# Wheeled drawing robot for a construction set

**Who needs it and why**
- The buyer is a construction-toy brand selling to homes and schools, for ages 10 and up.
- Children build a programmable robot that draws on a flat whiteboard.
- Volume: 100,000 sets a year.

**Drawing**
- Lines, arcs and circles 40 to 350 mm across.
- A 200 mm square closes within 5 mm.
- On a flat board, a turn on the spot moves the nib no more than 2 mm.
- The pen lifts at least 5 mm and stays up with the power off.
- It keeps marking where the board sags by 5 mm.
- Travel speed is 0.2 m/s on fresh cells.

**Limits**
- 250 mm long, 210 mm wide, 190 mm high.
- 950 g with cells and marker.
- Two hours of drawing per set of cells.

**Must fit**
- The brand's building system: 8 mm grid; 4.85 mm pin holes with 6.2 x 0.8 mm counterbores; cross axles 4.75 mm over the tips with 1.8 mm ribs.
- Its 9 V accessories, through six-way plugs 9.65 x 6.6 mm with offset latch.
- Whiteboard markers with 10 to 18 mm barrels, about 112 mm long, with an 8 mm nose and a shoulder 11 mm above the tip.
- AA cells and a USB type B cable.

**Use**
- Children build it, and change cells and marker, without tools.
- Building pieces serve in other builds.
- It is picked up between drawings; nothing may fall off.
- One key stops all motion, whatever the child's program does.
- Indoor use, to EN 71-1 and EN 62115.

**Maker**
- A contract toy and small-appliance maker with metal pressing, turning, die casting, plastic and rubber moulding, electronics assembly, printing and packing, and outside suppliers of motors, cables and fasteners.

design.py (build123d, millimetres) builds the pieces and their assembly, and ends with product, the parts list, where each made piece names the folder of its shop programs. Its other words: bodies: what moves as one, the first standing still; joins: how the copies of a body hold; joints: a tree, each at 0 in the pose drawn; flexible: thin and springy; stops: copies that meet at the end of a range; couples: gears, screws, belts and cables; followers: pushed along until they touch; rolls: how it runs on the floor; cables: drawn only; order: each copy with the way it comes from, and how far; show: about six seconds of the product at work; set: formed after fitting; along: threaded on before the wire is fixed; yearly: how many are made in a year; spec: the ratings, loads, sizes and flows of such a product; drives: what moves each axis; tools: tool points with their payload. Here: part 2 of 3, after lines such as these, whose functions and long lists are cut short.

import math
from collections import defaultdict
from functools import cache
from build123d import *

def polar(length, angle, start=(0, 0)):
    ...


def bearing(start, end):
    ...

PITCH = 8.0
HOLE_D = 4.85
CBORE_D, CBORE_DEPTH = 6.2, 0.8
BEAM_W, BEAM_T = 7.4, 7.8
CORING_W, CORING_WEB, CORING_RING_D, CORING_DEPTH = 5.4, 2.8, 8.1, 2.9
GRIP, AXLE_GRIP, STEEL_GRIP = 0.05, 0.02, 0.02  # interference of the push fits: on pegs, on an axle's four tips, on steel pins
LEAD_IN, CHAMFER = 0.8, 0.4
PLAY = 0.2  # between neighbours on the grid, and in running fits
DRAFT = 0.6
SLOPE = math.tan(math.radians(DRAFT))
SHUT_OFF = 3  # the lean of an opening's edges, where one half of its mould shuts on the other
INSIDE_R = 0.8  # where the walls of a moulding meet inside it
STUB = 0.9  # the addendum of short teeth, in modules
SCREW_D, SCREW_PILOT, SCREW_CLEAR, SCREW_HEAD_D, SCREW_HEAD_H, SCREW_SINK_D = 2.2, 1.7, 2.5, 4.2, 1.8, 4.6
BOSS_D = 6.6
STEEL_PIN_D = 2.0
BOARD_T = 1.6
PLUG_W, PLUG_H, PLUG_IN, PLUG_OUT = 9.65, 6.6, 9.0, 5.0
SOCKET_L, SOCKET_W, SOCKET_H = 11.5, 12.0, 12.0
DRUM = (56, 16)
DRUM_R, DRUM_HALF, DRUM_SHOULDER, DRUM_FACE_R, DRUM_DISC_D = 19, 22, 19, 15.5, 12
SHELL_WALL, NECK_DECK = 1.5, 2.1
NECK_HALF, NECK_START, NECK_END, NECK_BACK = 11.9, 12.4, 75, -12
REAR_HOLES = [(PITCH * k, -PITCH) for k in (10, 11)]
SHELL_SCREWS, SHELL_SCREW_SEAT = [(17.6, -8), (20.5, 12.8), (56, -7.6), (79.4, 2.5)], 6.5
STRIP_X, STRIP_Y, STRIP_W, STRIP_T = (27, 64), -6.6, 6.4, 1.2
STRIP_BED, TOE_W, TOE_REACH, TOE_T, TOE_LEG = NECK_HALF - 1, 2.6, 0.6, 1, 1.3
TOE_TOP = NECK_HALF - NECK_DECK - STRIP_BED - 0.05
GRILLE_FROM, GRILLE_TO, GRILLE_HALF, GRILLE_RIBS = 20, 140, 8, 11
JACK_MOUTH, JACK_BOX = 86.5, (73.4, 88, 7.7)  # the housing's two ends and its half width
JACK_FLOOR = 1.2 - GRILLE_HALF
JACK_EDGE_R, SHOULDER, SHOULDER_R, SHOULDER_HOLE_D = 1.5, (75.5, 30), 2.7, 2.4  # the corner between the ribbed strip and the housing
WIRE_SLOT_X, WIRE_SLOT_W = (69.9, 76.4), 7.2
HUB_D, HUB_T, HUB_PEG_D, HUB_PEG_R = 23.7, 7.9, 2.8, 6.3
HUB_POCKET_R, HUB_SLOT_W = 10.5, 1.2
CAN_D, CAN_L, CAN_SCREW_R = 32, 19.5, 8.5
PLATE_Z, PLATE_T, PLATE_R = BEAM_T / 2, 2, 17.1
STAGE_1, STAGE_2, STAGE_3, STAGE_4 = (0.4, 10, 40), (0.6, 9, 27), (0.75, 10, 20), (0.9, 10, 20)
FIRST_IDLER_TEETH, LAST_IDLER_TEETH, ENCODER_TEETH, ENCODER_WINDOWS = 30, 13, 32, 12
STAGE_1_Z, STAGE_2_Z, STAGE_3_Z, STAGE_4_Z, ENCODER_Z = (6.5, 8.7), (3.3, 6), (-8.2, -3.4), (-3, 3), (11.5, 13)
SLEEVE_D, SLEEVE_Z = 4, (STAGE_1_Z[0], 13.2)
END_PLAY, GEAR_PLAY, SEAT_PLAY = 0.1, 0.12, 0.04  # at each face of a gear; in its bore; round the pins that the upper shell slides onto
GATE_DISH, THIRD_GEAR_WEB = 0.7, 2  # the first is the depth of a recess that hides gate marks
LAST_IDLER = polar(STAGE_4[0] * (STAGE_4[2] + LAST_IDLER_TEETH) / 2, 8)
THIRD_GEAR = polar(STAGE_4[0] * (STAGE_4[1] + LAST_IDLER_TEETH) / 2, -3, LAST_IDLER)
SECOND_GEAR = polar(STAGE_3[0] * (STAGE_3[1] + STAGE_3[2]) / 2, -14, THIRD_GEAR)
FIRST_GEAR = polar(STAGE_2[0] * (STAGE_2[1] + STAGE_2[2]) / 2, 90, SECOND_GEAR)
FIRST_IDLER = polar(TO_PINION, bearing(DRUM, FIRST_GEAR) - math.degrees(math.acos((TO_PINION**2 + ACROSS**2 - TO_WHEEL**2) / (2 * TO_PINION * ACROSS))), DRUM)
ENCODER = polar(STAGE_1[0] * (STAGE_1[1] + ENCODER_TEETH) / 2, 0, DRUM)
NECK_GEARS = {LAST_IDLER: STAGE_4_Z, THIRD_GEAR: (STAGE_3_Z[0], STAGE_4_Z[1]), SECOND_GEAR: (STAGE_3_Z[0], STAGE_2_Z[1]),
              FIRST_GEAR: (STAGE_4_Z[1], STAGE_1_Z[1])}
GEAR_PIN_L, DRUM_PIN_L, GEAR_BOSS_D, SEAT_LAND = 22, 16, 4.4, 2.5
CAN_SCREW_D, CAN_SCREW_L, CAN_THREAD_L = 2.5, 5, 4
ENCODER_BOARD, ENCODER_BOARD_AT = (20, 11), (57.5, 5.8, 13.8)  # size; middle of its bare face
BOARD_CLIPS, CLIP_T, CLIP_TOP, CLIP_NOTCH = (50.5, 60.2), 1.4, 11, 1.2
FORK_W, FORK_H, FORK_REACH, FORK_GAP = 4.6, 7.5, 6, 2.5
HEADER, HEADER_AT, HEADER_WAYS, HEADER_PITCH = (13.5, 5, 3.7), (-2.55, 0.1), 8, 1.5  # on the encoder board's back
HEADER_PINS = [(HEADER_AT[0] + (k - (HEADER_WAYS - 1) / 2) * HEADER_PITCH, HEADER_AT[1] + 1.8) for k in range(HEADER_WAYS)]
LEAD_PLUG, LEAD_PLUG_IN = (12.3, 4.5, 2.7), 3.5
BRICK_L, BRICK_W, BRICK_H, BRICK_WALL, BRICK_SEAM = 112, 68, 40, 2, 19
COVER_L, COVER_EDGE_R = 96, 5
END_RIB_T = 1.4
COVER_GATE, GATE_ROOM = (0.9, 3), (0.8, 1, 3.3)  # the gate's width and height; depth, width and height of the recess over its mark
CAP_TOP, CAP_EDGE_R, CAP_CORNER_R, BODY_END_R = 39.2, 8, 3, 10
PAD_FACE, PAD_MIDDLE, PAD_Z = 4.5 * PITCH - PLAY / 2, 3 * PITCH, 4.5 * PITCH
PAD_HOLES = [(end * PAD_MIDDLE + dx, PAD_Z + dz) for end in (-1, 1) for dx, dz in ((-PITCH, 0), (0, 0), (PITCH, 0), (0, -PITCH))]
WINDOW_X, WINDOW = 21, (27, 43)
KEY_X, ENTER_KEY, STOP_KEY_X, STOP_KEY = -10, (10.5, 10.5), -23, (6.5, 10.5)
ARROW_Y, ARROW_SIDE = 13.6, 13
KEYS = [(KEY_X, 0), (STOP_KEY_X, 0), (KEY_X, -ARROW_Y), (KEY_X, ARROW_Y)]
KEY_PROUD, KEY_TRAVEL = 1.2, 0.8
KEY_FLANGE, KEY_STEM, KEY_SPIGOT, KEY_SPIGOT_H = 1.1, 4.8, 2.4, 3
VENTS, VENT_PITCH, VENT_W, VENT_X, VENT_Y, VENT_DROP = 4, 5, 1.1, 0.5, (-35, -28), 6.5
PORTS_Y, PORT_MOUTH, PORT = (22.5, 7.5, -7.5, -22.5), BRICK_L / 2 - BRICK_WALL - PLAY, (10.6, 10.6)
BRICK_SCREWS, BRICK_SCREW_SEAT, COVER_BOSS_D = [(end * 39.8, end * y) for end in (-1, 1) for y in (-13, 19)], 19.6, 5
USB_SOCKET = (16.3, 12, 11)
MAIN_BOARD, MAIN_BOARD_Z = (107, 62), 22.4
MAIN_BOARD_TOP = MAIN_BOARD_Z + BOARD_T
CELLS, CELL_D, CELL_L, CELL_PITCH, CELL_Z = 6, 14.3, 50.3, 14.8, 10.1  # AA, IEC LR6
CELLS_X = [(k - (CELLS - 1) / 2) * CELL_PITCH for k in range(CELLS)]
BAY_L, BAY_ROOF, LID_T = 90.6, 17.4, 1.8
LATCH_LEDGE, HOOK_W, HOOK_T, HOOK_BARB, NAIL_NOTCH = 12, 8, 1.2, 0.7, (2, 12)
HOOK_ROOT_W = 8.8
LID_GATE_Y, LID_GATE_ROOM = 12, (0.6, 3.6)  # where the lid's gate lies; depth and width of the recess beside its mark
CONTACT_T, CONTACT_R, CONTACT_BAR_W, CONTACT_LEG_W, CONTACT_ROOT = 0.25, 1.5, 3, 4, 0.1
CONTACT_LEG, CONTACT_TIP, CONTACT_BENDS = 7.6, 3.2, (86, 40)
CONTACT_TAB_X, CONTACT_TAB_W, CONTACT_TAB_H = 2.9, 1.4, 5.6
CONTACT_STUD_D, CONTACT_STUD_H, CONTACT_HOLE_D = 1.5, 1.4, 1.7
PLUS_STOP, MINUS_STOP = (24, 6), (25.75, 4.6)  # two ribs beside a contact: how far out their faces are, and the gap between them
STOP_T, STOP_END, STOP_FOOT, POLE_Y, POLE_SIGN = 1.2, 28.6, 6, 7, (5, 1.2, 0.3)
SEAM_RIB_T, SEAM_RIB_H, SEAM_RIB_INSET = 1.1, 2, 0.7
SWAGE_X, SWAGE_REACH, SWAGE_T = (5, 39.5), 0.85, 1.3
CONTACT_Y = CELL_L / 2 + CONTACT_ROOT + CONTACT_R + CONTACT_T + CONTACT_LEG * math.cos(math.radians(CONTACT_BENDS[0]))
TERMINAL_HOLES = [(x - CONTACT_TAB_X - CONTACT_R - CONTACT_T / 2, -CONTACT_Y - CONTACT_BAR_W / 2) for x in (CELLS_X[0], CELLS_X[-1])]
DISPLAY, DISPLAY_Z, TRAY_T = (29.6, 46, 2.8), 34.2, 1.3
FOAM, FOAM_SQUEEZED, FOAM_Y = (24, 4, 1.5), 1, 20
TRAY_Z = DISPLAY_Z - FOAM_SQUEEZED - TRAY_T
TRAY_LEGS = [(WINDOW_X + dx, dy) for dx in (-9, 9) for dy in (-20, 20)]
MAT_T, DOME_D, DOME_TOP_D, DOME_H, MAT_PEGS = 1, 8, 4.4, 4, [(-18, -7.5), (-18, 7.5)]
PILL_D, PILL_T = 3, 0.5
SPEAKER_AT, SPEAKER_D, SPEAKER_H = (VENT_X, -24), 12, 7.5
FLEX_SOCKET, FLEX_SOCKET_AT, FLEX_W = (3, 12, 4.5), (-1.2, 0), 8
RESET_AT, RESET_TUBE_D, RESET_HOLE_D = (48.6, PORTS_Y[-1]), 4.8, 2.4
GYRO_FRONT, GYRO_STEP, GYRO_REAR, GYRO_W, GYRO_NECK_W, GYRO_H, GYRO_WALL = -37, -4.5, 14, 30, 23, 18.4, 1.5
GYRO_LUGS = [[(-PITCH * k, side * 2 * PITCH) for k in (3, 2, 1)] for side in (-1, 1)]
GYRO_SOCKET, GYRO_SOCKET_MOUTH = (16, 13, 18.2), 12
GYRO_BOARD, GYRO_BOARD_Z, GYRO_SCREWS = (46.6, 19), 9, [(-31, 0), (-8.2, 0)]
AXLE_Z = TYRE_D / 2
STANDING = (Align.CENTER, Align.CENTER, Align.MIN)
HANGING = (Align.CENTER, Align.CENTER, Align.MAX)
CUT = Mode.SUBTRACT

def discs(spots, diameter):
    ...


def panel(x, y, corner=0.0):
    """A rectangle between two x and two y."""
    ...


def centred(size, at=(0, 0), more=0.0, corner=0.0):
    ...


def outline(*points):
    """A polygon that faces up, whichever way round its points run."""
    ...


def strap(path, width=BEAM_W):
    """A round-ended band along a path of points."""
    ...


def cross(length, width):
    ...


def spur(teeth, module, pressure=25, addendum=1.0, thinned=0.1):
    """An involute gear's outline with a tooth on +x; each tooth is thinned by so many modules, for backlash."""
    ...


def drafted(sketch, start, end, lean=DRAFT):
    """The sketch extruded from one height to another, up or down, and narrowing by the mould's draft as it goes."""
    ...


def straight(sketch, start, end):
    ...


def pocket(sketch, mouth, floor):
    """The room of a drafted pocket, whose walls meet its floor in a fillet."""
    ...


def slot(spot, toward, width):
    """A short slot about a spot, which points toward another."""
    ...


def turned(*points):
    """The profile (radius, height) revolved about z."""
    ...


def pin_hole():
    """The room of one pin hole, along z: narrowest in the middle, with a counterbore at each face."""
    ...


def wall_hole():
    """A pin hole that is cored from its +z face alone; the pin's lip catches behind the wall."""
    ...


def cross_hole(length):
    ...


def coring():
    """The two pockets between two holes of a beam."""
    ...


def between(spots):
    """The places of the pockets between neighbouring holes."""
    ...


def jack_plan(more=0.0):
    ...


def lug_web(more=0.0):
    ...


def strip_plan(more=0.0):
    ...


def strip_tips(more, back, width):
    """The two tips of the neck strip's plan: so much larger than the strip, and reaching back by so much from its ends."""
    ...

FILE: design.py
@cache
def make_neck_strip():
    """The dark strip on each side of the neck, which hides a screw. Bowed by 4 mm, it goes in or out; flat, its toes lie under the shell's deck."""
    with BuildPart() as piece:
        add(straight(strip_plan(), 0, STRIP_T))
        add(straight(strip_tips(0, TOE_LEG, TOE_W), TOE_TOP, 0))
        add(straight(strip_tips(TOE_REACH, TOE_LEG, TOE_W), TOE_TOP - TOE_T, TOE_TOP))
        chamfer(piece.edges().group_by(Axis.Z)[0].filter_by(GeomType.CIRCLE), TOE_REACH)
    return piece.part


def jack_pocket(more=0.0):
    return panel((JACK_MOUTH - SOCKET_L - 0.2 - more, JACK_MOUTH + 0.2 + more),
                 (DRUM[1] - SOCKET_H / 2 - 0.2 - more, DRUM[1] + SOCKET_H / 2 + 0.2 + more))


def carrier_rooms():
    """The socket's pocket, and the slots for the plug and the wires; all open downward."""
    return [drafted(jack_pocket(), JACK_FLOOR, SOCKET_W / 2 + 0.05),
            drafted(panel((JACK_MOUTH - 1, JACK_BOX[1] + 1), (DRUM[1] - 5.2, DRUM[1] + 5.2)), JACK_FLOOR, PLUG_W / 2 + 0.4),
            drafted(panel(WIRE_SLOT_X, (DRUM[1] - WIRE_SLOT_W / 2, DRUM[1] + WIRE_SLOT_W / 2), 0.8), JACK_FLOOR, SOCKET_W / 2 + 0.6)]


CAN_SCREWS = [polar(CAN_SCREW_R, angle, DRUM) for angle in (90, 270)]


@cache
def make_carrier():
    """Carries the DC motor, the first gears and the encoder, and shows as the drum's ribbed strip, the socket's housing and the rear lug.
    The housing stands on the plate's whole width, and a shoulder ties it to the strip over its whole height."""
    top, sides = PLATE_Z + PLATE_T, (DRUM[1] - JACK_BOX[2], DRUM[1] + JACK_BOX[2])
    shoulder_hole = discs([(SHOULDER[0] - SHOULDER_R, SHOULDER[1] - SHOULDER_R)], SHOULDER_HOLE_D)
    with BuildSketch() as grille:
        add(discs([DRUM], 2 * DRUM_R))
        add(discs([polar(DRUM_R - 0.3, GRILLE_TO - 6 - 8 * k, DRUM) for k in range(GRILLE_RIBS)], 1.5))
        add(panel((DRUM[0], SHOULDER[0]), (DRUM[1], SHOULDER[1]), SHOULDER_R))
        add(discs([DRUM], 2 * (DRUM_R - SHELL_WALL - 0.1)), mode=CUT)
        add(outline(DRUM, *[polar(2 * DRUM_R, angle, DRUM) for angle in (GRILLE_FROM, 80, GRILLE_TO)]), mode=Mode.INTERSECT)
    with BuildSketch() as plate:
        add(discs([DRUM], 2 * DRUM_R - 2))
        add(outline(DRUM, *[polar(2 * DRUM_R, angle, DRUM) for angle in (-10, 60, GRILLE_TO - 1)]), mode=Mode.INTERSECT)
        add(discs([DRUM], 2 * PLATE_R))
        add(panel((SHELL_SCREWS[2][0] - 6, NECK_END - SHELL_WALL - 0.6), (NECK_BACK + SHELL_WALL + 0.4, DRUM[1] - JACK_BOX[2] + 1), 2))
        add(panel((DRUM[0], JACK_BOX[0] + JACK_EDGE_R), sides))
        add(discs([SHELL_SCREWS[2]], BOSS_D + PLAY), mode=CUT)
    board_y = ENCODER_BOARD_AT[1] + BOARD_T / 2
    with BuildPart() as piece:
        add(drafted(jack_plan(), PLATE_Z, GRILLE_HALF))
        fillet(piece.edges().group_by(Axis.Z)[-1], JACK_EDGE_R - 0.3)
        add(drafted(jack_plan(), PLATE_Z, JACK_FLOOR))
        add(straight(plate.sketch, PLATE_Z, top))
        for end in (GRILLE_HALF, -GRILLE_HALF):
            add(drafted(grille.sketch, PLATE_Z, end))
            add(drafted(shoulder_hole, end, PLATE_Z), mode=CUT)
        for room in [*carrier_rooms(), drafted(jack_plan(), -GRILLE_HALF, JACK_FLOOR)]:
            add(room, mode=CUT)
        add(drafted(lug_web(), PLATE_Z, -PLATE_Z))
        add(drafted(strap(REAR_HOLES), PLATE_Z, -PLATE_Z))
        with Locations(*between(REAR_HOLES)):
            add(coring(), mode=CUT)
            add(coring(), rotation=(180, 0, 0), mode=CUT)
        with Locations(*REAR_HOLES):
            add(pin_hole(), mode=CUT)
        for x in BOARD_CLIPS:
            add(drafted(centred((CLIP_T, BOARD_T + 2.6), (x, board_y)), top, CLIP_TOP))
            add(straight(centred((2 * CLIP_T, BOARD_T + 0.05), (x, board_y)), ENCODER_BOARD_AT[2] - ENCODER_BOARD[1] / 2 + CLIP_NOTCH, CLIP_TOP),
                mode=CUT)
        add(drafted(discs([FIRST_IDLER, ENCODER], GEAR_BOSS_D), top, SLEEVE_Z[0] - END_PLAY))
        for spots, diameter in (([DRUM], 6.5), (CAN_SCREWS, 2.8), ([FIRST_IDLER, ENCODER], STEEL_PIN_D - STEEL_GRIP)):
            add(straight(discs(spots, diameter), PLATE_Z, SLEEVE_Z[0]), mode=CUT)
    return piece.part


@cache
def make_end_cover():
    """Shuts the socket's pocket."""
    with BuildPart() as piece:
        add(drafted(jack_plan(-0.1), JACK_FLOOR, -GRILLE_HALF))
        fillet(piece.edges().group_by(Axis.Z)[0], 0.6)
        add(straight(jack_pocket(GRIP / 2), JACK_FLOOR, -SOCKET_W / 2 - 0.05))
    return piece.part


@cache
def make_motor_can():
    """A flat 9 V brushed motor: its face is at z = 0, its two solder tags are at the back."""
    with BuildPart() as piece:
        Cylinder(CAN_D / 2, CAN_L, align=HANGING)
        fillet(piece.edges().filter_by(GeomType.CIRCLE), 1)
        add(straight(discs([(0, 0)], 6.4), 0, 1.6))
        add(straight(discs([(0, 0)], 8), -CAN_L - 1.2, -CAN_L))
        for x in (-1.5, 1.5):
            add(straight(centred((1.8, 0.4), (5 + x, -9)), -CAN_L - 2.6, -CAN_L))
        add(straight(discs([(0, 0)], STEEL_PIN_D + 0.05), -CAN_L, 2), mode=CUT)
        add(straight(discs([(0, -CAN_SCREW_R), (0, CAN_SCREW_R)], CAN_SCREW_D), -CAN_THREAD_L, 0), mode=CUT)
    return piece.part


@cache
def make_motor_rotor():
    """That motor's shaft with its pinion."""
    with BuildPart() as piece:
        add(straight(discs([(0, 0)], STEEL_PIN_D), 0.1 - CAN_L, SLEEVE_Z[1] + 0.5 - PLATE_Z))
        add(straight(spur(STAGE_1[1], STAGE_1[0]), SLEEVE_Z[0] - PLATE_Z, SLEEVE_Z[1] - PLATE_Z))
    return piece.part


def gear_bore():
    return straight(discs([(0, 0)], STEEL_PIN_D + GEAR_PLAY), -DRUM_HALF, DRUM_HALF)


def dish(inner_d, outer_d, face, floor):
    """A ring pocket that thins a gear's web."""
    lean = math.copysign(0.15, outer_d - inner_d)
    return turned((inner_d / 2, face), (outer_d / 2, face), (outer_d / 2 - lean, floor), (inner_d / 2 + lean, floor))


@cache
def make_first_idler():
    with BuildPart() as piece:
        add(straight(spur(FIRST_IDLER_TEETH, STAGE_1[0]), *STAGE_1_Z))
        add(drafted(discs([(0, 0)], SLEEVE_D + 0.2), *SLEEVE_Z))
        add(dish(4.6, 9.4, STAGE_1_Z[0], STAGE_1_Z[0] + GATE_DISH), mode=CUT)
        add(gear_bore(), mode=CUT)
    return piece.part


@cache
def make_encoder_wheel():
    window = outline(*[polar(r, side * 90 / ENCODER_WINDOWS) for r, side in ((3.5, -1), (5.1, -1), (5.1, 1), (3.5, 1))])
    with BuildPart() as piece:
        add(straight(spur(ENCODER_TEETH, STAGE_1[0]), *ENCODER_Z))
        for end in SLEEVE_Z:
            add(drafted(discs([(0, 0)], SLEEVE_D + 0.2), ENCODER_Z[0], end))
        with PolarLocations(0, ENCODER_WINDOWS):
            add(straight(window, *ENCODER_Z), mode=CUT)
        add(dish(4.2, 7.4, ENCODER_Z[1], ENCODER_Z[1] - GATE_DISH / 2), mode=CUT)
        add(gear_bore(), mode=CUT)
    return piece.part


@cache
def make_first_gear():
    with BuildPart() as piece:
        add(straight(spur(STAGE_1[2], STAGE_1[0]), *STAGE_1_Z))
        add(straight(spur(STAGE_2[1], STAGE_2[0]), NECK_GEARS[FIRST_GEAR][0], STAGE_1_Z[0]))
        add(dish(4.6, 12.6, STAGE_1_Z[1], STAGE_1_Z[1] - GATE_DISH), mode=CUT)
        add(gear_bore(), mode=CUT)
    return piece.part


@cache
def make_second_gear():
    with BuildPart() as piece:
        add(straight(spur(STAGE_2[2], STAGE_2[0], addendum=STUB), *STAGE_2_Z))
        add(drafted(discs([(0, 0)], STAGE_3[0] * (STAGE_3[1] + 2) + 0.2), STAGE_2_Z[0], STAGE_3_Z[1] + PLAY))
        add(straight(spur(STAGE_3[1], STAGE_3[0]), STAGE_3_Z[0], STAGE_3_Z[1] + PLAY))
        add(dish(4, 6.6, STAGE_2_Z[1], -1), mode=CUT)
        add(dish(4.4, 12.6, STAGE_2_Z[1], STAGE_2_Z[1] - GATE_DISH), mode=CUT)
        add(gear_bore(), mode=CUT)
    return piece.part


@cache
def make_third_gear():
    with BuildPart() as piece:
        add(straight(spur(STAGE_3[2], STAGE_3[0], addendum=STUB), *STAGE_3_Z))
        add(straight(spur(STAGE_4[1], STAGE_4[0]), STAGE_3_Z[1], STAGE_4_Z[1]))
        add(dish(4.6, 10, STAGE_3_Z[0], STAGE_3_Z[1] - THIRD_GEAR_WEB), mode=CUT)
        add(gear_bore(), mode=CUT)
    return piece.part


@cache
def make_last_idler():
    with BuildPart() as piece:
        add(straight(spur(LAST_IDLER_TEETH, STAGE_4[0]), *STAGE_4_Z))
        add(dish(4.2, 7.4, STAGE_4_Z[1], STAGE_4_Z[1] - GATE_DISH), mode=CUT)
        add(dish(4.2, 7.2, STAGE_4_Z[0], 0), mode=CUT)
        add(gear_bore(), mode=CUT)
    return piece.part


HUB_PEGS = [polar(HUB_PEG_R, 45 + 90 * k) for k in range(4)]


@cache
def make_hub_gear():
    """The output gear, with four pegs on each side that key the hub's discs."""
    with BuildPart() as piece:
        add(straight(spur(STAGE_4[2], STAGE_4[0]), *STAGE_4_Z))
        for way in (-1, 1):
            add(dish(7, 12.4, way * STAGE_4_Z[1], way * 1.1), mode=CUT)
            add(drafted(discs([(0, 0)], 6.8), way * STAGE_4_Z[1], way * PITCH / 2))
            add(drafted(discs(HUB_PEGS, HUB_PEG_D + 0.16), way, way * PITCH))
        add(cross_hole(PITCH), mode=CUT)
    return piece.part


@cache
def make_hub_disc():
    """A cross hole, and four pin holes on a 16 mm circle; z = 0 is the middle of those holes.
    Four radial slots grip the gear's pegs by their flanks: they centre the disc and carry its torque, however the two have shrunk."""
    inner, outer = -PITCH / 2, HUB_T - PITCH / 2
    with BuildSketch() as pockets:
        Circle(HUB_POCKET_R)
        add(discs([(0, 0), *[polar(PITCH, 90 * k) for k in range(4)]], CORING_RING_D + 0.1), mode=CUT)
    with BuildPart() as piece:
        r = HUB_D / 2
        add(turned((0, inner), (r - 0.25, inner), (r - 0.05, inner + 0.2), (r, 0), (r - 0.05, outer - 0.2), (r - 0.25, outer), (0, outer)))
        for end in (inner, outer):
            add([drafted(slot(peg, (0, 0), HUB_PEG_D - GRIP + 0.1), end, 0) for peg in HUB_PEGS], mode=CUT)
        add(drafted(pockets.sketch, outer, outer - CORING_DEPTH), mode=CUT)
        add(drafted(cross(2 * PITCH - HOLE_D, HUB_SLOT_W), outer, outer - CBORE_DEPTH), mode=CUT)
        with PolarLocations(PITCH, 4):
            add(pin_hole(), mode=CUT)
        add(cross_hole(PITCH), mode=CUT)
    return piece.part


@cache
def make_encoder_board():
    """Two notches in its lower edge sit in the carrier's clips."""
    with BuildPart() as piece:
        add(straight(centred(ENCODER_BOARD), 0, BOARD_T))
        for x in BOARD_CLIPS:
            add(straight(centred((CLIP_T + 0.1, 2 * CLIP_NOTCH), (x - ENCODER_BOARD_AT[0], ENCODER_BOARD[1] / 2)), 0, BOARD_T), mode=CUT)
    return piece.part


@cache
def make_optical_fork():
    with BuildPart() as piece:
        Box(FORK_W, FORK_H, FORK_REACH, align=STANDING)
        add(straight(centred((FORK_W, FORK_GAP)), 1.4, FORK_REACH), mode=CUT)
    return piece.part


LEAD_PLUG_Y = LEAD_PLUG_IN - (HEADER[1] + LEAD_PLUG[1]) / 2


@cache
def make_lead_header():
    """An eight-way wire-to-board header of 1.5 mm pitch, side entry; its mouth looks along -y."""
    with BuildPart() as piece:
        Box(*HEADER)
        add(Pos(0, LEAD_PLUG_Y) * make_lead_plug(), mode=CUT)
    return piece.part


@cache
def make_lead_plug():
    """It ends the socket's six wires and the DC motor's two."""
    with BuildPart() as piece:
        Box(*LEAD_PLUG)
    return piece.part


# ================================================================ Controller
def arch(half_width, top, radius):
    """A section across the controller, from the seam to its top, with draft and round upper edges."""
    lean = (top - BRICK_SEAM) * SLOPE
    with BuildSketch() as section:
        add(outline((-half_width, BRICK_SEAM), (half_width, BRICK_SEAM), (half_width - lean, top), (lean - half_width, top)))
        fillet(section.vertices().group_by(Axis.Y)[-1], radius)
    return Plane.YZ * section.sketch


def end_ribs(start, end):
    """A wedge inside each side wall, between two x; it leans the edge of an open end."""
    wall, lean = BRICK_W / 2 - BRICK_WALL, (BRICK_H - BRICK_SEAM) * math.tan(math.radians(SHUT_OFF))
    with BuildPart() as ribs:
        add(drafted(panel((start, end), (-BRICK_W, BRICK_W)), BRICK_H, BRICK_SEAM))
        extrude(Plane.YZ * outline((-wall, BRICK_SEAM), (wall, BRICK_SEAM), (wall - lean, BRICK_H), (lean - wall, BRICK_H)), BRICK_L, both=True, mode=CUT)
    return ribs.part


def cover_room():
    with BuildPart() as room:
        extrude(arch(BRICK_W / 2 - BRICK_WALL, BRICK_H - BRICK_WALL, COVER_EDGE_R - BRICK_WALL), BRICK_L, both=True)
        add([end_ribs(end * (COVER_L / 2 - END_RIB_T), end * 2 * BRICK_L) for end in (-1, 1)], mode=CUT)
    return room.part


def arrow(more=0.0):
    """An arrow key's outline; it points to +y."""
    with BuildSketch() as sketch:
        RegularPolygon(ARROW_SIDE / math.sqrt(3) + 2 * more, 3, rotation=90)
        fillet(sketch.vertices(), 1.2 + more)
    return sketch.sketch


def cover_holes(more=0.0):
    """The outlines of the window's hole and the keys' holes."""
    gap = PLAY + more
    return [centred(WINDOW, (WINDOW_X, 0), more, 0.8 + more), centred(ENTER_KEY, KEYS[0], gap, 1.2 + gap), centred(STOP_KEY, KEYS[1], gap, 1.2 + gap),
            Pos(*KEYS[2]) * Rot(0, 0, 180) * arrow(gap), Pos(*KEYS[3]) * arrow(gap)]


def cover_openings():
    """Window, key holes and speaker slots, all open upward."""
    vents = [strap([(VENT_X + (k - (VENTS - 1) / 2) * VENT_PITCH, y) for y in VENT_Y], VENT_W) for k in range(VENTS)]
    return ([drafted(hole, BRICK_H - BRICK_WALL + CHAMFER, BRICK_H, -DRAFT) for hole in cover_holes()]
            + [drafted(vent, BRICK_H, BRICK_H - VENT_DROP) for vent in vents])


def cover_lead_ins():
    """Chamfers under those holes, which gather the keys and the window as the cover comes down."""
    return [drafted(hole, BRICK_H - BRICK_WALL, BRICK_H - BRICK_WALL + CHAMFER, 45) for hole in cover_holes(CHAMFER)]


@cache
def make_cover():
    inner_face = PAD_FACE - BEAM_T + CBORE_DEPTH
    with BuildPart() as pad:
        for end in (-1, 1):
            spots = [(x, z) for x, z in PAD_HOLES if x * end > 0]
            with BuildSketch(Plane.XZ.offset(inner_face)):
                add(outline(*[(spots[1][0] + dx, z) for dx, z in ((-11.9, BRICK_H - 0.3), (11.9, BRICK_H - 0.3), (11.8, PAD_Z - 3.6),
                                                                  (3.8, PAD_Z - 3.7), (3.7, PAD_Z - 11.7),
                                                                  (-3.7, PAD_Z - 11.7), (-3.8, PAD_Z - 3.7), (-11.8, PAD_Z - 3.6))]))
            extrude(amount=PAD_FACE - inner_face)
        fillet(pad.edges().filter_by(Axis.X).group_by(Axis.Z)[-1].group_by(Axis.Y)[0], 0.5)
        extrude(Plane.YZ * outline((-inner_face + 0.05, BRICK_H), (-inner_face + 0.1, BRICK_SEAM), (-inner_face - 0.2, BRICK_SEAM)), BRICK_L,
                both=True, mode=CUT)
        mirror(about=Plane.XZ)
    with BuildPart() as piece:
        extrude(arch(BRICK_W / 2, BRICK_H, COVER_EDGE_R), BRICK_L, both=True)
        add(drafted(centred((COVER_L, BRICK_L)), BRICK_SEAM, BRICK_H + 1), mode=Mode.INTERSECT)
        add(cover_room(), mode=CUT)
        add(pad.part)
        for side in (-1, 1):
            with Locations(*[Pos(x, side * (PAD_FACE - BEAM_T / 2), z) * Rot(-90 * side, 0, 0) for x, z in PAD_HOLES]):
                add(wall_hole(), mode=CUT)
                add(straight(discs([(0, 0)], CBORE_D), CBORE_DEPTH - BEAM_T / 2, -PITCH / 2), mode=CUT)
        add(cover_openings(), mode=CUT)
        add(cover_lead_ins(), mode=CUT)
        add(drafted(discs(BRICK_SCREWS, COVER_BOSS_D), BRICK_H - BRICK_WALL, MAIN_BOARD_TOP))
        add(drafted(discs(BRICK_SCREWS, SCREW_PILOT + 0.1), MAIN_BOARD_TOP, BRICK_H - BRICK_WALL - 2), mode=CUT)
    return piece.part


def cap_form(inset):
    """The outside of the cap at the +x end or, with inset, its room."""
    with BuildPart() as form:
        extrude(arch(BRICK_W / 2 - inset, CAP_TOP - inset, CAP_EDGE_R - inset), BRICK_L, both=True)
        add(drafted(panel((COVER_L / 2 - 7 * inset + 0.05, BRICK_L / 2 - inset), (-BRICK_L, BRICK_L)), BRICK_SEAM, BRICK_H), mode=Mode.INTERSECT)
        if not inset:
            fillet([edge for edge in form.faces().sort_by(Axis.X)[-1].edges() if edge.center().Z > BRICK_SEAM + 1], CAP_CORNER_R)
    return form.part


PORT_Z = MAIN_BOARD_TOP + SOCKET_H / 2 + 0.2
TONGUE_Z = (MAIN_BOARD_TOP + SOCKET_H + 0.3, BRICK_H - BRICK_WALL - 0.05)
TONGUE = ((BRICK_SCREWS[-1][0] - 3.7, COVER_L / 2 + 2), (-24, 24))


def port_windows():
    return [Plane.YZ * drafted(centred(PORT, (y, PORT_Z), corner=0.5), BRICK_L, PORT_MOUTH - 0.5, 0) for y in PORTS_Y]


def gate_room():
    """A recess inside the cap's edge, over the mark of the cover's gate."""
    wall = BRICK_W / 2 - BRICK_WALL
    return drafted(panel((COVER_L / 2 - 1, COVER_L / 2 + GATE_ROOM[0]), (wall - 1, wall + GATE_ROOM[1])), BRICK_SEAM + GATE_ROOM[2], BRICK_SEAM, -SHUT_OFF)


def cap_room():
    with BuildPart() as room:
        add(cap_form(BRICK_WALL))
        add(end_ribs(0, COVER_L / 2 + END_RIB_T), mode=CUT)
        add(gate_room())
    return room.part


@cache
def make_end_cap():
    """Four port windows; its tongue lies under the cover, hooked round two screw bosses."""
    with BuildPart() as piece:
        add(cap_form(0))
        add(cap_room(), mode=CUT)
        add(drafted(panel(*TONGUE, 1), *TONGUE_Z))
        add(drafted(discs(BRICK_SCREWS[2:], COVER_BOSS_D + 0.15), *TONGUE_Z[::-1]), mode=CUT)
        add(port_windows(), mode=CUT)
    return piece.part


def body_form(inset):
    with BuildPart() as form:
        with BuildSketch(Plane.XZ) as side:
            half, lean = BRICK_L / 2 - inset, (BRICK_SEAM - inset) * SLOPE
            add(outline((-half, BRICK_SEAM), (lean - half, inset), (half - lean, inset), (half, BRICK_SEAM)))
            fillet(side.vertices().group_by(Axis.Y)[0], BODY_END_R - inset)
        extrude(amount=BRICK_W, both=True)
        add(drafted(centred((BRICK_L + 2, BRICK_W), more=-inset), BRICK_SEAM, -1), mode=Mode.INTERSECT)
        if not inset:
            near, *_, far = form.faces().sort_by(Axis.Y)
            fillet([edge for edge in near.edges() + far.edges() if edge.center().Z < BRICK_SEAM - 1], 1.2)
    return form.part


BAY_W = BRICK_W - 2 * BRICK_WALL
SEAM_RIB_Y = BAY_W / 2 - SEAM_RIB_INSET
CONTACT_STUDS = [(x, side * (CONTACT_Y + CONTACT_BAR_W / 2)) for x in CELLS_X for side in (-1, 1)]


def latch_windows():
    """The rooms above the two ledges that the lid's hooks catch on; they widen upward on the three sides that are open to the bay."""
    top = BRICK_SEAM + SEAM_RIB_H + 1
    with BuildPart() as windows:
        for side in (-1, 1):
            add(drafted(centred((HOOK_W + 2 * PLAY, 3.6), (0, side * BAY_W / 2)), LATCH_LEDGE, top, -SHUT_OFF))
        add(drafted(centred((BAY_L, BAY_W)), top, LATCH_LEDGE), mode=Mode.INTERSECT)
    return list(windows.solids())


def body_sinks():
    return drafted(discs(BRICK_SCREWS, SCREW_SINK_D), BAY_ROOF, BRICK_SCREW_SEAT)


def body_wells():
    """The hollows at both ends of the cell bay; in one stands the tube that guides a pin to the reset button."""
    with BuildPart() as wells:
        add(body_form(BRICK_WALL + 1.3))
        add(drafted(centred((BAY_L + 3.4, BRICK_L)), 0, BRICK_H), mode=CUT)
        fillet(wells.edges().filter_by(lambda edge: edge.center().Z < BRICK_SEAM - 1 and abs(edge.center().Y) > 1), INSIDE_R)
        add(drafted(strap([(BAY_L / 2, RESET_AT[1]), RESET_AT], RESET_TUBE_D), 0, BRICK_H), mode=CUT)
    return wells.part


def cell_stop(face, gap):
    """Two ribs beside the contact at +y, with a lead-in. A cell meets them when it has bent the leg by 1.6 mm, before that takes a set.
    At the plus end only the pip passes between them, so a reversed cell neither seats nor touches."""
    with BuildPart() as ribs:
        for side in (-1, 1):
            add(drafted(panel((side * gap / 2, side * (gap / 2 + STOP_T)), (face, STOP_END)), BAY_ROOF, STOP_FOOT))
        extrude(Plane.YZ * outline((face, STOP_FOOT + 3), (face, STOP_FOOT), (face + 1.5, STOP_FOOT)), CELL_PITCH, both=True, mode=CUT)
    return ribs.part


@cache
def plain_body():
    """The cell bay opens downward; contacts and board sit on its roof."""
    with BuildPart() as piece:
        add(body_form(0))
        add(pocket(centred((BAY_L, BAY_W - 0.2), corner=1), 0, BAY_ROOF), mode=CUT)
        add(body_wells(), mode=CUT)
        for end in (-1, 1):  # room for the mark of the lid's gate, whichever way round it goes in
            add(drafted(centred((2 * LID_GATE_ROOM[0], LID_GATE_ROOM[1]), (end * BAY_L / 2, end * LID_GATE_Y)), 0, LID_T), mode=CUT)
        for side in (-1, 1):
            add(drafted(centred((COVER_L + 6, SEAM_RIB_T), (0, side * SEAM_RIB_Y)), BRICK_SEAM, BRICK_SEAM + SEAM_RIB_H))
            add(drafted(centred((SEAM_RIB_T, BAY_W - 8), (side * (BRICK_L / 2 - BRICK_WALL - SEAM_RIB_INSET), 0)), BRICK_SEAM,
                        BRICK_SEAM + SEAM_RIB_H))
            add(drafted(centred((HOOK_W, 2), (0, side * BAY_W / 2)), LATCH_LEDGE, LATCH_LEDGE - 2, 20))
            for x in (-2 * CELL_PITCH, 2 * CELL_PITCH):
                add(drafted(centred((1.4, 3.4), (x, side * (BAY_W / 2 - 1))), BAY_ROOF, LID_T + 0.05))
        add(latch_windows(), mode=CUT)
        for k in range(1, CELLS):
            extrude(Plane.XZ * outline(*[(CELLS_X[k] - CELL_PITCH / 2 + dx, z) for dx,
                                         z in ((-0.9, BAY_ROOF), (-0.5, CELL_Z + 3), (0.5, CELL_Z + 3), (0.9, BAY_ROOF))]), 14, both=True)
        with Locations(*[Pos(x, 0) * Rot(0, 0, 180 * k) for k, x in enumerate(CELLS_X)]):  # with their plus ends along +y and -y by turns
            add([cell_stop(*PLUS_STOP), Rot(0, 0, 180) * cell_stop(*MINUS_STOP)])
            signs = (Pos(0, POLE_Y) * cross(*POLE_SIGN[:2]), centred(POLE_SIGN[:2], (0, -POLE_Y)))
            add([drafted(sign, BAY_ROOF, BAY_ROOF + POLE_SIGN[2], 10) for sign in signs], mode=CUT)
        add(drafted(discs([RESET_AT], RESET_HOLE_D), 0, BRICK_SEAM), mode=CUT)
        add(drafted(discs(BRICK_SCREWS, BOSS_D + 0.6), BRICK_SEAM, MAIN_BOARD_Z))
        add(body_sinks(), mode=CUT)
        add(drafted(discs(BRICK_SCREWS, SCREW_CLEAR + 0.05), MAIN_BOARD_Z, BRICK_SCREW_SEAT), mode=CUT)
        add(drafted(discs([(x, 0) for x in (KEY_X - 6, WINDOW_X)], 3), BRICK_SEAM, MAIN_BOARD_Z))
        add(straight(discs(CONTACT_STUDS, CONTACT_STUD_D), BRICK_SEAM, BRICK_SEAM + CONTACT_STUD_H))
        for x, y in CONTACT_STUDS:
            add(drafted(panel((x - CONTACT_LEG_W / 2 - 0.3, x + CONTACT_LEG_W / 2 + 0.3),
                              (math.copysign(CELL_L / 2 - 1.3, y), math.copysign(CONTACT_Y - 0.2, y))), BAY_ROOF, BRICK_SEAM), mode=CUT)
    return piece.part


def swaged_body(inner, outer, foot, height):
    """The body with four strips along its seam ribs, between two distances from a rib's middle."""
    with BuildPart() as piece:
        add(plain_body())
        for end, side in ((-1, -1), (-1, 1), (1, -1), (1, 1)):
            add(straight(panel([end * x for x in SWAGE_X], [side * (SEAM_RIB_Y + y) for y in (inner, outer)]), foot, foot + height))
    return piece.part


def moulded_body():
    """As it leaves the mould: the plastic of the lips still stands on top of the ribs."""
    return swaged_body(-0.5, 0.5, BRICK_SEAM + SEAM_RIB_H, SWAGE_REACH * SWAGE_T)


@cache
def make_body():
    """A hot punch has swaged the ribs' tops into lips, which hold down the outer edges of the contacts."""
    return swaged_body(-SEAM_RIB_T / 2 - SWAGE_REACH, 0, BRICK_SEAM + CONTACT_T, SWAGE_T)


HOOK_FACE = BAY_W / 2 - 1.05
HOOK_ROOT = HOOK_FACE - LATCH_LEDGE * SLOPE
HOOK_RAMP = [(HOOK_ROOT, 0), (HOOK_FACE, LATCH_LEDGE), (HOOK_FACE + HOOK_BARB, LATCH_LEDGE + HOOK_BARB)]


def hook_taper():
    """The hooks narrow from root to tip."""
    return drafted(centred((HOOK_ROOT_W, BRICK_L)), 0, BAY_ROOF, SHUT_OFF)

@cache
def make_battery_lid():
    """Two hooks with 45 degree ramps hold it with about 20 N; a thumbnail in the notch at either end pulls it off."""
    root, top = HOOK_ROOT, LATCH_LEDGE + HOOK_BARB
    hook = outline((root - HOOK_T - 0.2, 0), *HOOK_RAMP, (HOOK_FACE + HOOK_BARB - 0.02, top + 0.4), (HOOK_FACE - 0.3, top + 2.2),
                   (HOOK_FACE - HOOK_T, top + 2.2))
    with BuildPart() as piece:
        add(drafted(centred((BAY_L, BAY_W - 0.2), more=-PLAY, corner=1), 0, LID_T))
        add(straight(panel((-HOOK_W / 2 - 1, HOOK_W / 2 + 1), (root, BAY_W)), 0, LID_T), mode=CUT)
        for end in (-1, 1):
            add(straight(centred((2 * NAIL_NOTCH[0], NAIL_NOTCH[1]), (end * (BAY_L / 2 - PLAY), 0), corner=1), 0, LID_T), mode=CUT)
        with BuildPart() as arm:
            extrude(Plane.YZ * hook, HOOK_W, both=True)
            add(hook_taper(), mode=Mode.INTERSECT)
        add(drafted(centred((BAY_L - 6, 1.2), (0, 14)), LID_T, CELL_Z - CELL_D / 2 - PLAY))
        split(bisect_by=Plane.XZ, keep=Keep.BOTTOM)
        mirror(about=Plane.XZ)
    return piece.part


def bent_strip(start, legs, angles, width):
    """A strip of contact metal that runs along +x from start, in the xz plane; positive angles bend it up."""
    at, heading, radius = Vector(start, CONTACT_T / 2), Vector(1, 0), CONTACT_R + CONTACT_T / 2
    with BuildSketch() as section:
        with BuildLine():
            for length, angle in zip(legs, [*angles, 0]):
                at = Line(at, at + heading * length) @ 1
                if angle:
                    arc = JernArc(at, heading, radius, angle)
                    at, heading = arc @ 1, arc % 1
        trace(line_width=CONTACT_T)
    with BuildPart() as strip:
        extrude(Plane.XZ * section.sketch, width / 2, both=True)
    return strip.part


def contact_leg():
    return Rot(0, 0, -90) * bent_strip(0, (CONTACT_ROOT, CONTACT_LEG, CONTACT_TIP), [-angle for angle in CONTACT_BENDS], CONTACT_LEG_W)


@cache
def make_bridge_contact():
    """A bar on two studs, with a sprung leg for each of two neighbouring cells; it presses cells of 49.2 to 50.5 with 1.3 to 3.4 N."""
    legs = (-CELL_PITCH / 2, CELL_PITCH / 2)
    with BuildPart() as piece:
        add(straight(panel((legs[0] - CONTACT_LEG_W / 2, legs[1] + CONTACT_LEG_W / 2), (0, CONTACT_BAR_W)), 0, CONTACT_T))
        with Locations(*[(x, 0) for x in legs]):
            add(contact_leg())
        add(straight(discs([(x, CONTACT_BAR_W / 2) for x in legs], CONTACT_HOLE_D), 0, CONTACT_T), mode=CUT)
    return piece.part


@cache
def make_end_contact():
    """One leg, and a tab that is soldered into the main board."""
    with BuildPart() as piece:
        add(straight(panel((-CONTACT_LEG_W / 2, CONTACT_LEG_W / 2), (0, CONTACT_BAR_W)), 0, CONTACT_T))
        add(contact_leg())
        add(Pos(0, CONTACT_BAR_W / 2) * bent_strip(CONTACT_LEG_W / 2, (CONTACT_TAB_X - CONTACT_LEG_W / 2, CONTACT_TAB_H - CONTACT_R - CONTACT_T),
                                                   [90], CONTACT_TAB_W))
        add(straight(discs([(0, CONTACT_BAR_W / 2)], CONTACT_HOLE_D), 0, CONTACT_T), mode=CUT)
    return piece.part


@cache
def make_cell():
    r = CELL_D / 2
    with BuildPart() as piece:
        add(turned((0, 0), (r - 0.4, 0), (r, 0.5), (r, CELL_L - 1.7), (r - 0.4, CELL_L - 1.2), (2.55, CELL_L - 1.2), (2.55, CELL_L), (0, CELL_L)))
    return piece.part


MAIN_BOARD_HOLES = [(BRICK_SCREWS, SCREW_CLEAR), (TRAY_LEGS + MAT_PEGS, 2.1)]
TERMINAL_HOLE_D = 1.6
USB_LUG_HOLES = [(PORT_MOUTH - 10.3, PORTS_Y[-1] + side * USB_SOCKET[1] / 2) for side in (-1, 1)]


@cache
def make_main_board():
    with BuildPart() as piece:
        add(straight(centred(MAIN_BOARD), 0, BOARD_T))
        for spots, diameter in [*MAIN_BOARD_HOLES, (TERMINAL_HOLES, TERMINAL_HOLE_D), (USB_LUG_HOLES, 2.3)]:
            add(straight(discs(spots, diameter), 0, BOARD_T), mode=CUT)
    return piece.part


@cache
def make_usb_socket():
    """USB 2.0 type B, right-angled; it lies like a modular socket."""
    length, width, height = USB_SOCKET
    with BuildPart() as piece:
        add(straight(panel((-length, 0), (-width / 2, width / 2)), 0, height))
        extrude(Plane.YZ * outline((-4.25, 2), (4.25, 2), (4.25, 8.3), (2.8, 9.8), (-2.8, 9.8), (-4.25, 8.3)), 9, dir=(-1, 0, 0), mode=CUT)
        add(straight(panel((-9, -1), (-2.8, 2.8)), 4.3, 7.5))
    return piece.part


@cache
def make_speaker():
    with BuildPart() as piece:
        Cylinder(SPEAKER_D / 2, SPEAKER_H, align=STANDING)
        chamfer(piece.edges().sort_by(Axis.Z)[-1], 0.5)
        add(straight(discs([(0, 0)], 2), SPEAKER_H - 1.5, SPEAKER_H), mode=CUT)
    return piece.part


@cache
def make_display():
    with BuildPart() as piece:
        Box(*DISPLAY, align=STANDING)
    return piece.part


@cache
def make_flex_socket():
    """A seven-way socket for a flex lead of 1 mm pitch, top entry; it stands in the open, ahead of the display."""
    with BuildPart() as piece:
        Box(*FLEX_SOCKET, align=STANDING)
        add(straight(centred((0.4, FLEX_W + PLAY)), FLEX_SOCKET[2], FLEX_SOCKET[2] / 2), mode=CUT)
    return piece.part


@cache
def make_foam_strip():
    """Two of them, squeezed by a third, press the display against the window."""
    with BuildPart() as piece:
        Box(*FOAM, align=STANDING)
    return piece.part


@cache
def make_window():
    """Its flange lies between the display and the cover, inside the tray's rim."""
    under = BRICK_H - BRICK_WALL - DISPLAY_Z - DISPLAY[2]
    with BuildPart() as piece:
        add(drafted(centred(DISPLAY[:2], corner=1), 0, under))
        add(drafted(centred(WINDOW, more=-0.1, corner=0.8), under, under + BRICK_WALL - 0.4))
        chamfer(piece.edges().group_by(Axis.Z)[-1], 0.3)
    return piece.part


@cache
def make_display_carrier():
    """A tray on four legs whose pegs stand in the main board; z = 0 is the tray's underside.
    Its rim places the display and the window; it is notched in front for the flex lead, and low behind, where an end cap's tongue takes its place."""
    legs, foot, rim = [(x - WINDOW_X, y) for x, y in TRAY_LEGS], MAIN_BOARD_TOP - TRAY_Z, BRICK_H - BRICK_WALL - PLAY - TRAY_Z
    with BuildPart() as piece:
        add(drafted(centred(DISPLAY[:2], more=1.3, corner=1), 0, rim))
        add(drafted(centred(DISPLAY[:2], more=0.15), rim, TRAY_T), mode=CUT)
        add(drafted(panel((DISPLAY[0] / 2 - 0.5, DISPLAY[0]), (-DISPLAY[1], DISPLAY[1])), rim, TRAY_T + FOAM[2] + 1), mode=CUT)
        add(drafted(panel((-DISPLAY[0], 0), (-FLEX_W / 2 - 0.5, FLEX_W / 2 + 0.5)), rim, TRAY_T), mode=CUT)
        add(drafted(centred((DISPLAY[0] - 8, DISPLAY[1] - 14), corner=2), TRAY_T, 0), mode=CUT)
        add(drafted(discs(legs, 3.4), 0, foot))
        add(drafted(discs(legs, 2), foot, foot - BOARD_T - 0.4, 3))
    return piece.part


@cache
def make_key_mat():
    """A sprung dome with a square spigot under each key; grooves in its underside let the air pass from dome to dome."""
    pill = KEY_TRAVEL + PILL_T
    with BuildPart() as piece:
        add(straight(outline((STOP_KEY_X - 5.5, -6), (KEY_X - 10.5, -10), (KEY_X - 5.5, -ARROW_Y - 5), (KEY_X + 5, -ARROW_Y - 5),
                             (KEY_X + 5, ARROW_Y + 5), (KEY_X - 5.5, ARROW_Y + 5), (KEY_X - 10.5, 10), (STOP_KEY_X - 5.5, 6)), 0, MAT_T))
        with Locations(*KEYS):
            add(turned((0, MAT_T), (DOME_D / 2, MAT_T), (DOME_TOP_D / 2, DOME_H - 1), (DOME_TOP_D / 2 - 0.1, DOME_H), (0, DOME_H)))
            add(drafted(centred((KEY_SPIGOT, KEY_SPIGOT), corner=0.4), DOME_H, DOME_H + KEY_SPIGOT_H))
            add(turned((0, 0), (DOME_D / 2 - 0.6, 0), (DOME_D / 2 - 0.8, MAT_T), (DOME_TOP_D / 2 - 0.5, DOME_H - 1.4), (PILL_D / 2, pill), (0, pill)),
                mode=CUT)
        for ends in (KEYS[:2], KEYS[2:]):
            add(straight(strap(ends, 1), 0, MAT_T / 4), mode=CUT)
        add(drafted(discs(MAT_PEGS, 2.1), 0, -BOARD_T - 0.4, 2))
    return piece.part


@cache
def make_key_pill():
    """Moulded into the mat; it bridges two pads of the board."""
    with BuildPart() as piece:
        Cylinder(PILL_D / 2, PILL_T, align=STANDING)
    return piece.part


def key(top, flange):
    """A rubber key: z = 0 is the top of its flange, which bears on the cover; its hollow stem is plugged onto a spigot of the mat,
    which holds it upright and square until the cover is on."""
    foot = MAIN_BOARD_TOP + DOME_H - BRICK_H + BRICK_WALL
    with BuildPart() as piece:
        add(drafted(top, 0, BRICK_WALL + KEY_PROUD))
        fillet(piece.edges().group_by(Axis.Z)[-1], 0.5)
        add(drafted(flange, 0, -1))
        add(drafted(centred((KEY_STEM, KEY_STEM), corner=1.4), -1, foot))
        add(drafted(centred((KEY_SPIGOT - GRIP, KEY_SPIGOT - GRIP), corner=0.4), foot, -1), mode=CUT)
    return piece.part


@cache
def make_enter_key():
    return key(centred(ENTER_KEY, corner=1.2), centred(ENTER_KEY, more=KEY_FLANGE, corner=2))


@cache
def make_stop_key():
    return key(centred(STOP_KEY, corner=1.2), centred(STOP_KEY, more=KEY_FLANGE, corner=2))


@cache
def make_arrow_key():
    return key(arrow(), arrow(KEY_FLANGE))


# ================================================================ Gyro
def gyro_plan(inset=0.0):
    half = [(GYRO_FRONT + inset, GYRO_W / 2 - inset), (GYRO_STEP - inset, GYRO_W / 2 - inset), (GYRO_STEP - inset + 3.5, GYRO_NECK_W / 2 - inset),
            (GYRO_REAR - inset, GYRO_NECK_W / 2 - inset)]
    with BuildSketch() as plan:
        add(outline(*half, *[(x, -y) for x, y in half[::-1]]))
        fillet(plan.vertices(), 2.5 - inset)
    return plan.sketch


def gyro_sinks():
    return drafted(discs(GYRO_SCREWS, SCREW_SINK_D + 0.1), -BEAM_T / 2, GYRO_BOARD_Z - BOARD_T - BEAM_T / 2)


@cache
def make_gyro_base():
    """A tray with a three-hole lug on each side; z = 0 is the middle of the lugs."""
    top = BEAM_T / 2
    with BuildPart() as piece:
        add(drafted(gyro_plan(), 0, top))
        mirror(about=Plane.XY)
        add(pocket(gyro_plan(GYRO_WALL), top, GYRO_WALL - top), mode=CUT)
        for holes in GYRO_LUGS:
            for end in (-top, top):
                add(drafted(strap([holes[0], holes[-1]]), 0, end))
            with Locations(*between(holes)):
                add(coring(), mode=CUT)
                add(coring(), rotation=(180, 0, 0), mode=CUT)
            with Locations(*holes):
                add(pin_hole(), mode=CUT)
        add(drafted(discs(GYRO_SCREWS, BOSS_D + 0.4), GYRO_WALL - top, GYRO_BOARD_Z - top))
        add(drafted(discs([(GYRO_REAR - 5, y) for y in (-7, 7)], 2.6), GYRO_WALL - top, GYRO_BOARD_Z - top))
        add(gyro_sinks(), mode=CUT)
        add(straight(discs(GYRO_SCREWS, SCREW_CLEAR), 0, GYRO_BOARD_Z), mode=CUT)
    return piece.part


def gyro_lid_room():
    return pocket(gyro_plan(GYRO_WALL), BEAM_T, GYRO_H - GYRO_WALL)


@cache
def make_gyro_lid():
    with BuildPart() as piece:
        add(drafted(gyro_plan(), BEAM_T, GYRO_H))
        fillet(piece.edges().group_by(Axis.Z)[-1], 1)
        add(gyro_lid_room(), mode=CUT)
        add(drafted(centred(GYRO_SOCKET[:2], (GYRO_SOCKET_MOUTH - GYRO_SOCKET[0] / 2, 0), 0.15), GYRO_H, GYRO_H - GYRO_WALL - INSIDE_R), mode=CUT)
        add(drafted(discs(GYRO_SCREWS, COVER_BOSS_D), GYRO_H - GYRO_WALL, GYRO_BOARD_Z + BOARD_T))
        add(drafted(discs(GYRO_SCREWS, SCREW_PILOT + 0.05), GYRO_BOARD_Z + BOARD_T, GYRO_H - 1), mode=CUT)
    return piece.part


GYRO_BOARD_X = (GYRO_FRONT + GYRO_REAR) / 2


@cache
def make_gyro_board():
    with BuildPart() as piece:
        add(straight(centred(GYRO_BOARD, (GYRO_BOARD_X, 0)), 0, BOARD_T))
        add(straight(discs(GYRO_SCREWS, SCREW_CLEAR), 0, BOARD_T), mode=CUT)
    return piece.part


# ================================================================ Where every copy sits, how it is held, and when it goes in
PLACES, BODIES, JOINS, JOINTS, COUPLES, CABLES, ORDER = defaultdict(list), defaultdict(list, frame=[]), [], [], [], [], []
UP, DOWN, NEAR, FAR, AHEAD, BEHIND = (0, 0, 1), (0, 0, -1), (0, -1, 0), (0, 1, 0), (-1, 0, 0), (1, 0, 0)


def level(n):
    return AXLE_Z + n * PITCH


def on_side(x, y, n, angle=0):
    """A place on the grid for a piece whose holes run across the robot."""
    return Pos(x, y, level(n)) * Rot(90, 0, 0) * Rot(0, 0, angle)


def on_top(x, y, n, angle=0):
    """A place on the grid for a piece whose holes stand upright."""
    return Pos(x, y, level(n)) * Rot(0, 0, angle)


def along(point, way):
    """A place for a pin or axle."""
    return Location(Plane(point, x_dir=way, z_dir=(1, 0, 0) if way[2] else UP))


def point(place, *at):
    return [round(v, 3) for v in (place * Pos(*at)).position]


def heading(place, *way):
    return [round(v, 4) for v in (place * Pos(*way)).position - place.position]


def fit(piece, place, body="frame", **held):
    """One more copy of a piece; held names, for each kind of join, the copies that it is joined to."""
    PLACES[piece].append(place)
    name = f"{piece}-{len(PLACES[piece])}"
    BODIES[body].append(name)
    JOINS.extend([name, other, kind] for kind, others in held.items() for other in others)
    return name


def put(steps, way, *names, travel=14):
    steps.append({"put": list(names), "from": list(way), "travel": travel})
    return names[0] if len(names) == 1 else names


def aside(name, steps=ORDER):
    """Starts a group that is built on the bench."""
    steps.append({"group": name, "steps": []})
    return steps[-1]["steps"]


def pins(steps, way, hosts, piece="Pin", body="frame"):
    """Snaps a pin into each (host, place of the pin's collar)."""
    names = [fit(piece, along(at, way), body, snap=[host]) for host, at in hosts]
    put(steps, way, *names)
    return names


def pinned(steps, way, piece, place, hosts, body="frame", **held):
    """Snaps pins into the hosts, and the piece onto those pins."""
    held["snap"] = [*held.get("snap", []), *pins(steps, way, hosts, body=body)]
    return put(steps, way, fit(piece, place, body, **held), travel=20)


def hinge(name, on, at, axis, **more):
    JOINTS.append({"name": name, "type": "hinge", "on": on, "moves": name, "at": list(at), "axis": list(axis), **more})


def wire(diameter, finish, *stops):
    """A wire through (point, direction) pairs."""
    CABLES.append({"d": diameter, "finish": finish, "through": [["frame", list(at), list(way)] for at, way in stops]})


def meshed(driver, driver_teeth, phase, wheel, wheel_teeth):
    """The angle at which a wheel's teeth lie in the gaps of its driver's."""
    line = bearing(driver, wheel)
    return line + 180 - (180 - (line - phase) * driver_teeth) / wheel_teeth


# ---------------------------------------------------------------- Servo motors
GEAR_TRAIN = [  # from the hub back to the encoder: piece, axis, its teeth, and the teeth that it meets
    ("Last idler", LAST_IDLER, LAST_IDLER_TEETH, STAGE_4[2]),
    ("Third gear", THIRD_GEAR, STAGE_4[1], LAST_IDLER_TEETH),
    ("Second gear", SECOND_GEAR, STAGE_3[1], STAGE_3[2]),
    ("First gear", FIRST_GEAR, STAGE_2[1], STAGE_2[2]),
    ("First idler", FIRST_IDLER, FIRST_IDLER_TEETH, STAGE_1[2]),
    ("Motor rotor", DRUM, STAGE_1[1], FIRST_IDLER_TEETH),
    ("Encoder wheel", ENCODER, ENCODER_TEETH, STAGE_1[1]),
]
JACK_PLACE = Location(Plane((JACK_MOUTH, DRUM[1] + SOCKET_H / 2, 0), x_dir=BEHIND, z_dir=NEAR))
ENCODER_BOARD_PLACE = Location(Plane(ENCODER_BOARD_AT, x_dir=BEHIND, z_dir=FAR))
FORK_AT = (ENCODER[0] - ENCODER_BOARD_AT[0], ENCODER_BOARD_AT[2] - sum(ENCODER_Z) / 2)
HEADER_PLACE = ENCODER_BOARD_PLACE * Pos(*HEADER_AT, -HEADER[2] / 2)
LEAD_PLUG_PLACE = HEADER_PLACE * Pos(0, LEAD_PLUG_Y)
# For each way of the lead plug: the wire's colour, and the socket's pin that it goes to; the other two go to the DC motor
LEAD_WAYS = [("red", None), ("white", 1), ("black", 2), ("black", None), ("red", 3), ("green", 4), ("yellow", 5), ("blue", 6)]


def motor_wires(place):
    """Eight wires from the lead plug through the carrier's slot: six to the socket, two down beside the DC motor to its tags."""
    tags = iter((DRUM[0] + 3.5, DRUM[0] + 6.5))
    for k, (colour, socket_pin) in enumerate(LEAD_WAYS):
        x, y, z = point(LEAD_PLUG_PLACE, HEADER_PINS[k][0] - HEADER_AT[0], -LEAD_PLUG[1] / 2, 0)
        across, up, lane = 0.55 * (k % 4), 0.55 * (k // 4), DRUM[1] + 0.8 * (k - 3.5)
        stops = [((x, y, z), UP), ((x + 1.5, y - 1.4 + across, z + 1.7 - up), BEHIND), ((DRUM[0] + 7, y - 1 + across, z + 0.6 - up), (1, 0.1, -0.8)),
                 ((DRUM[0] + 12.3, 6, 11.6 - across - up), (0.5, 1, -0.6)), ((DRUM[0] + 15.2 - up, lane - 1.5, 8.4 - across / 2), (0.3, 1, -0.3))]
        if socket_pin:
            stops.append(((JACK_MOUTH - SOCKET_L, lane, 5), BEHIND))
        else:
            beside = polar(CAN_D / 2 + 0.6, bearing(DRUM, (DRUM[0] + CAN_D / 2, lane)), DRUM)
            tag = (next(tags), DRUM[1] - 8.8, PLATE_Z - CAN_L - 2)
            stops += [((*beside, PLATE_Z + 1), DOWN), ((*beside, PLATE_Z - CAN_L + 0.5), DOWN), ((beside[0] - 2.5, lane, tag[2]), AHEAD), (tag, NEAR)]
        wire(0.5, f"{colour} plastic", *[(point(place, *at), heading(place, *way)) for at, way in stops])
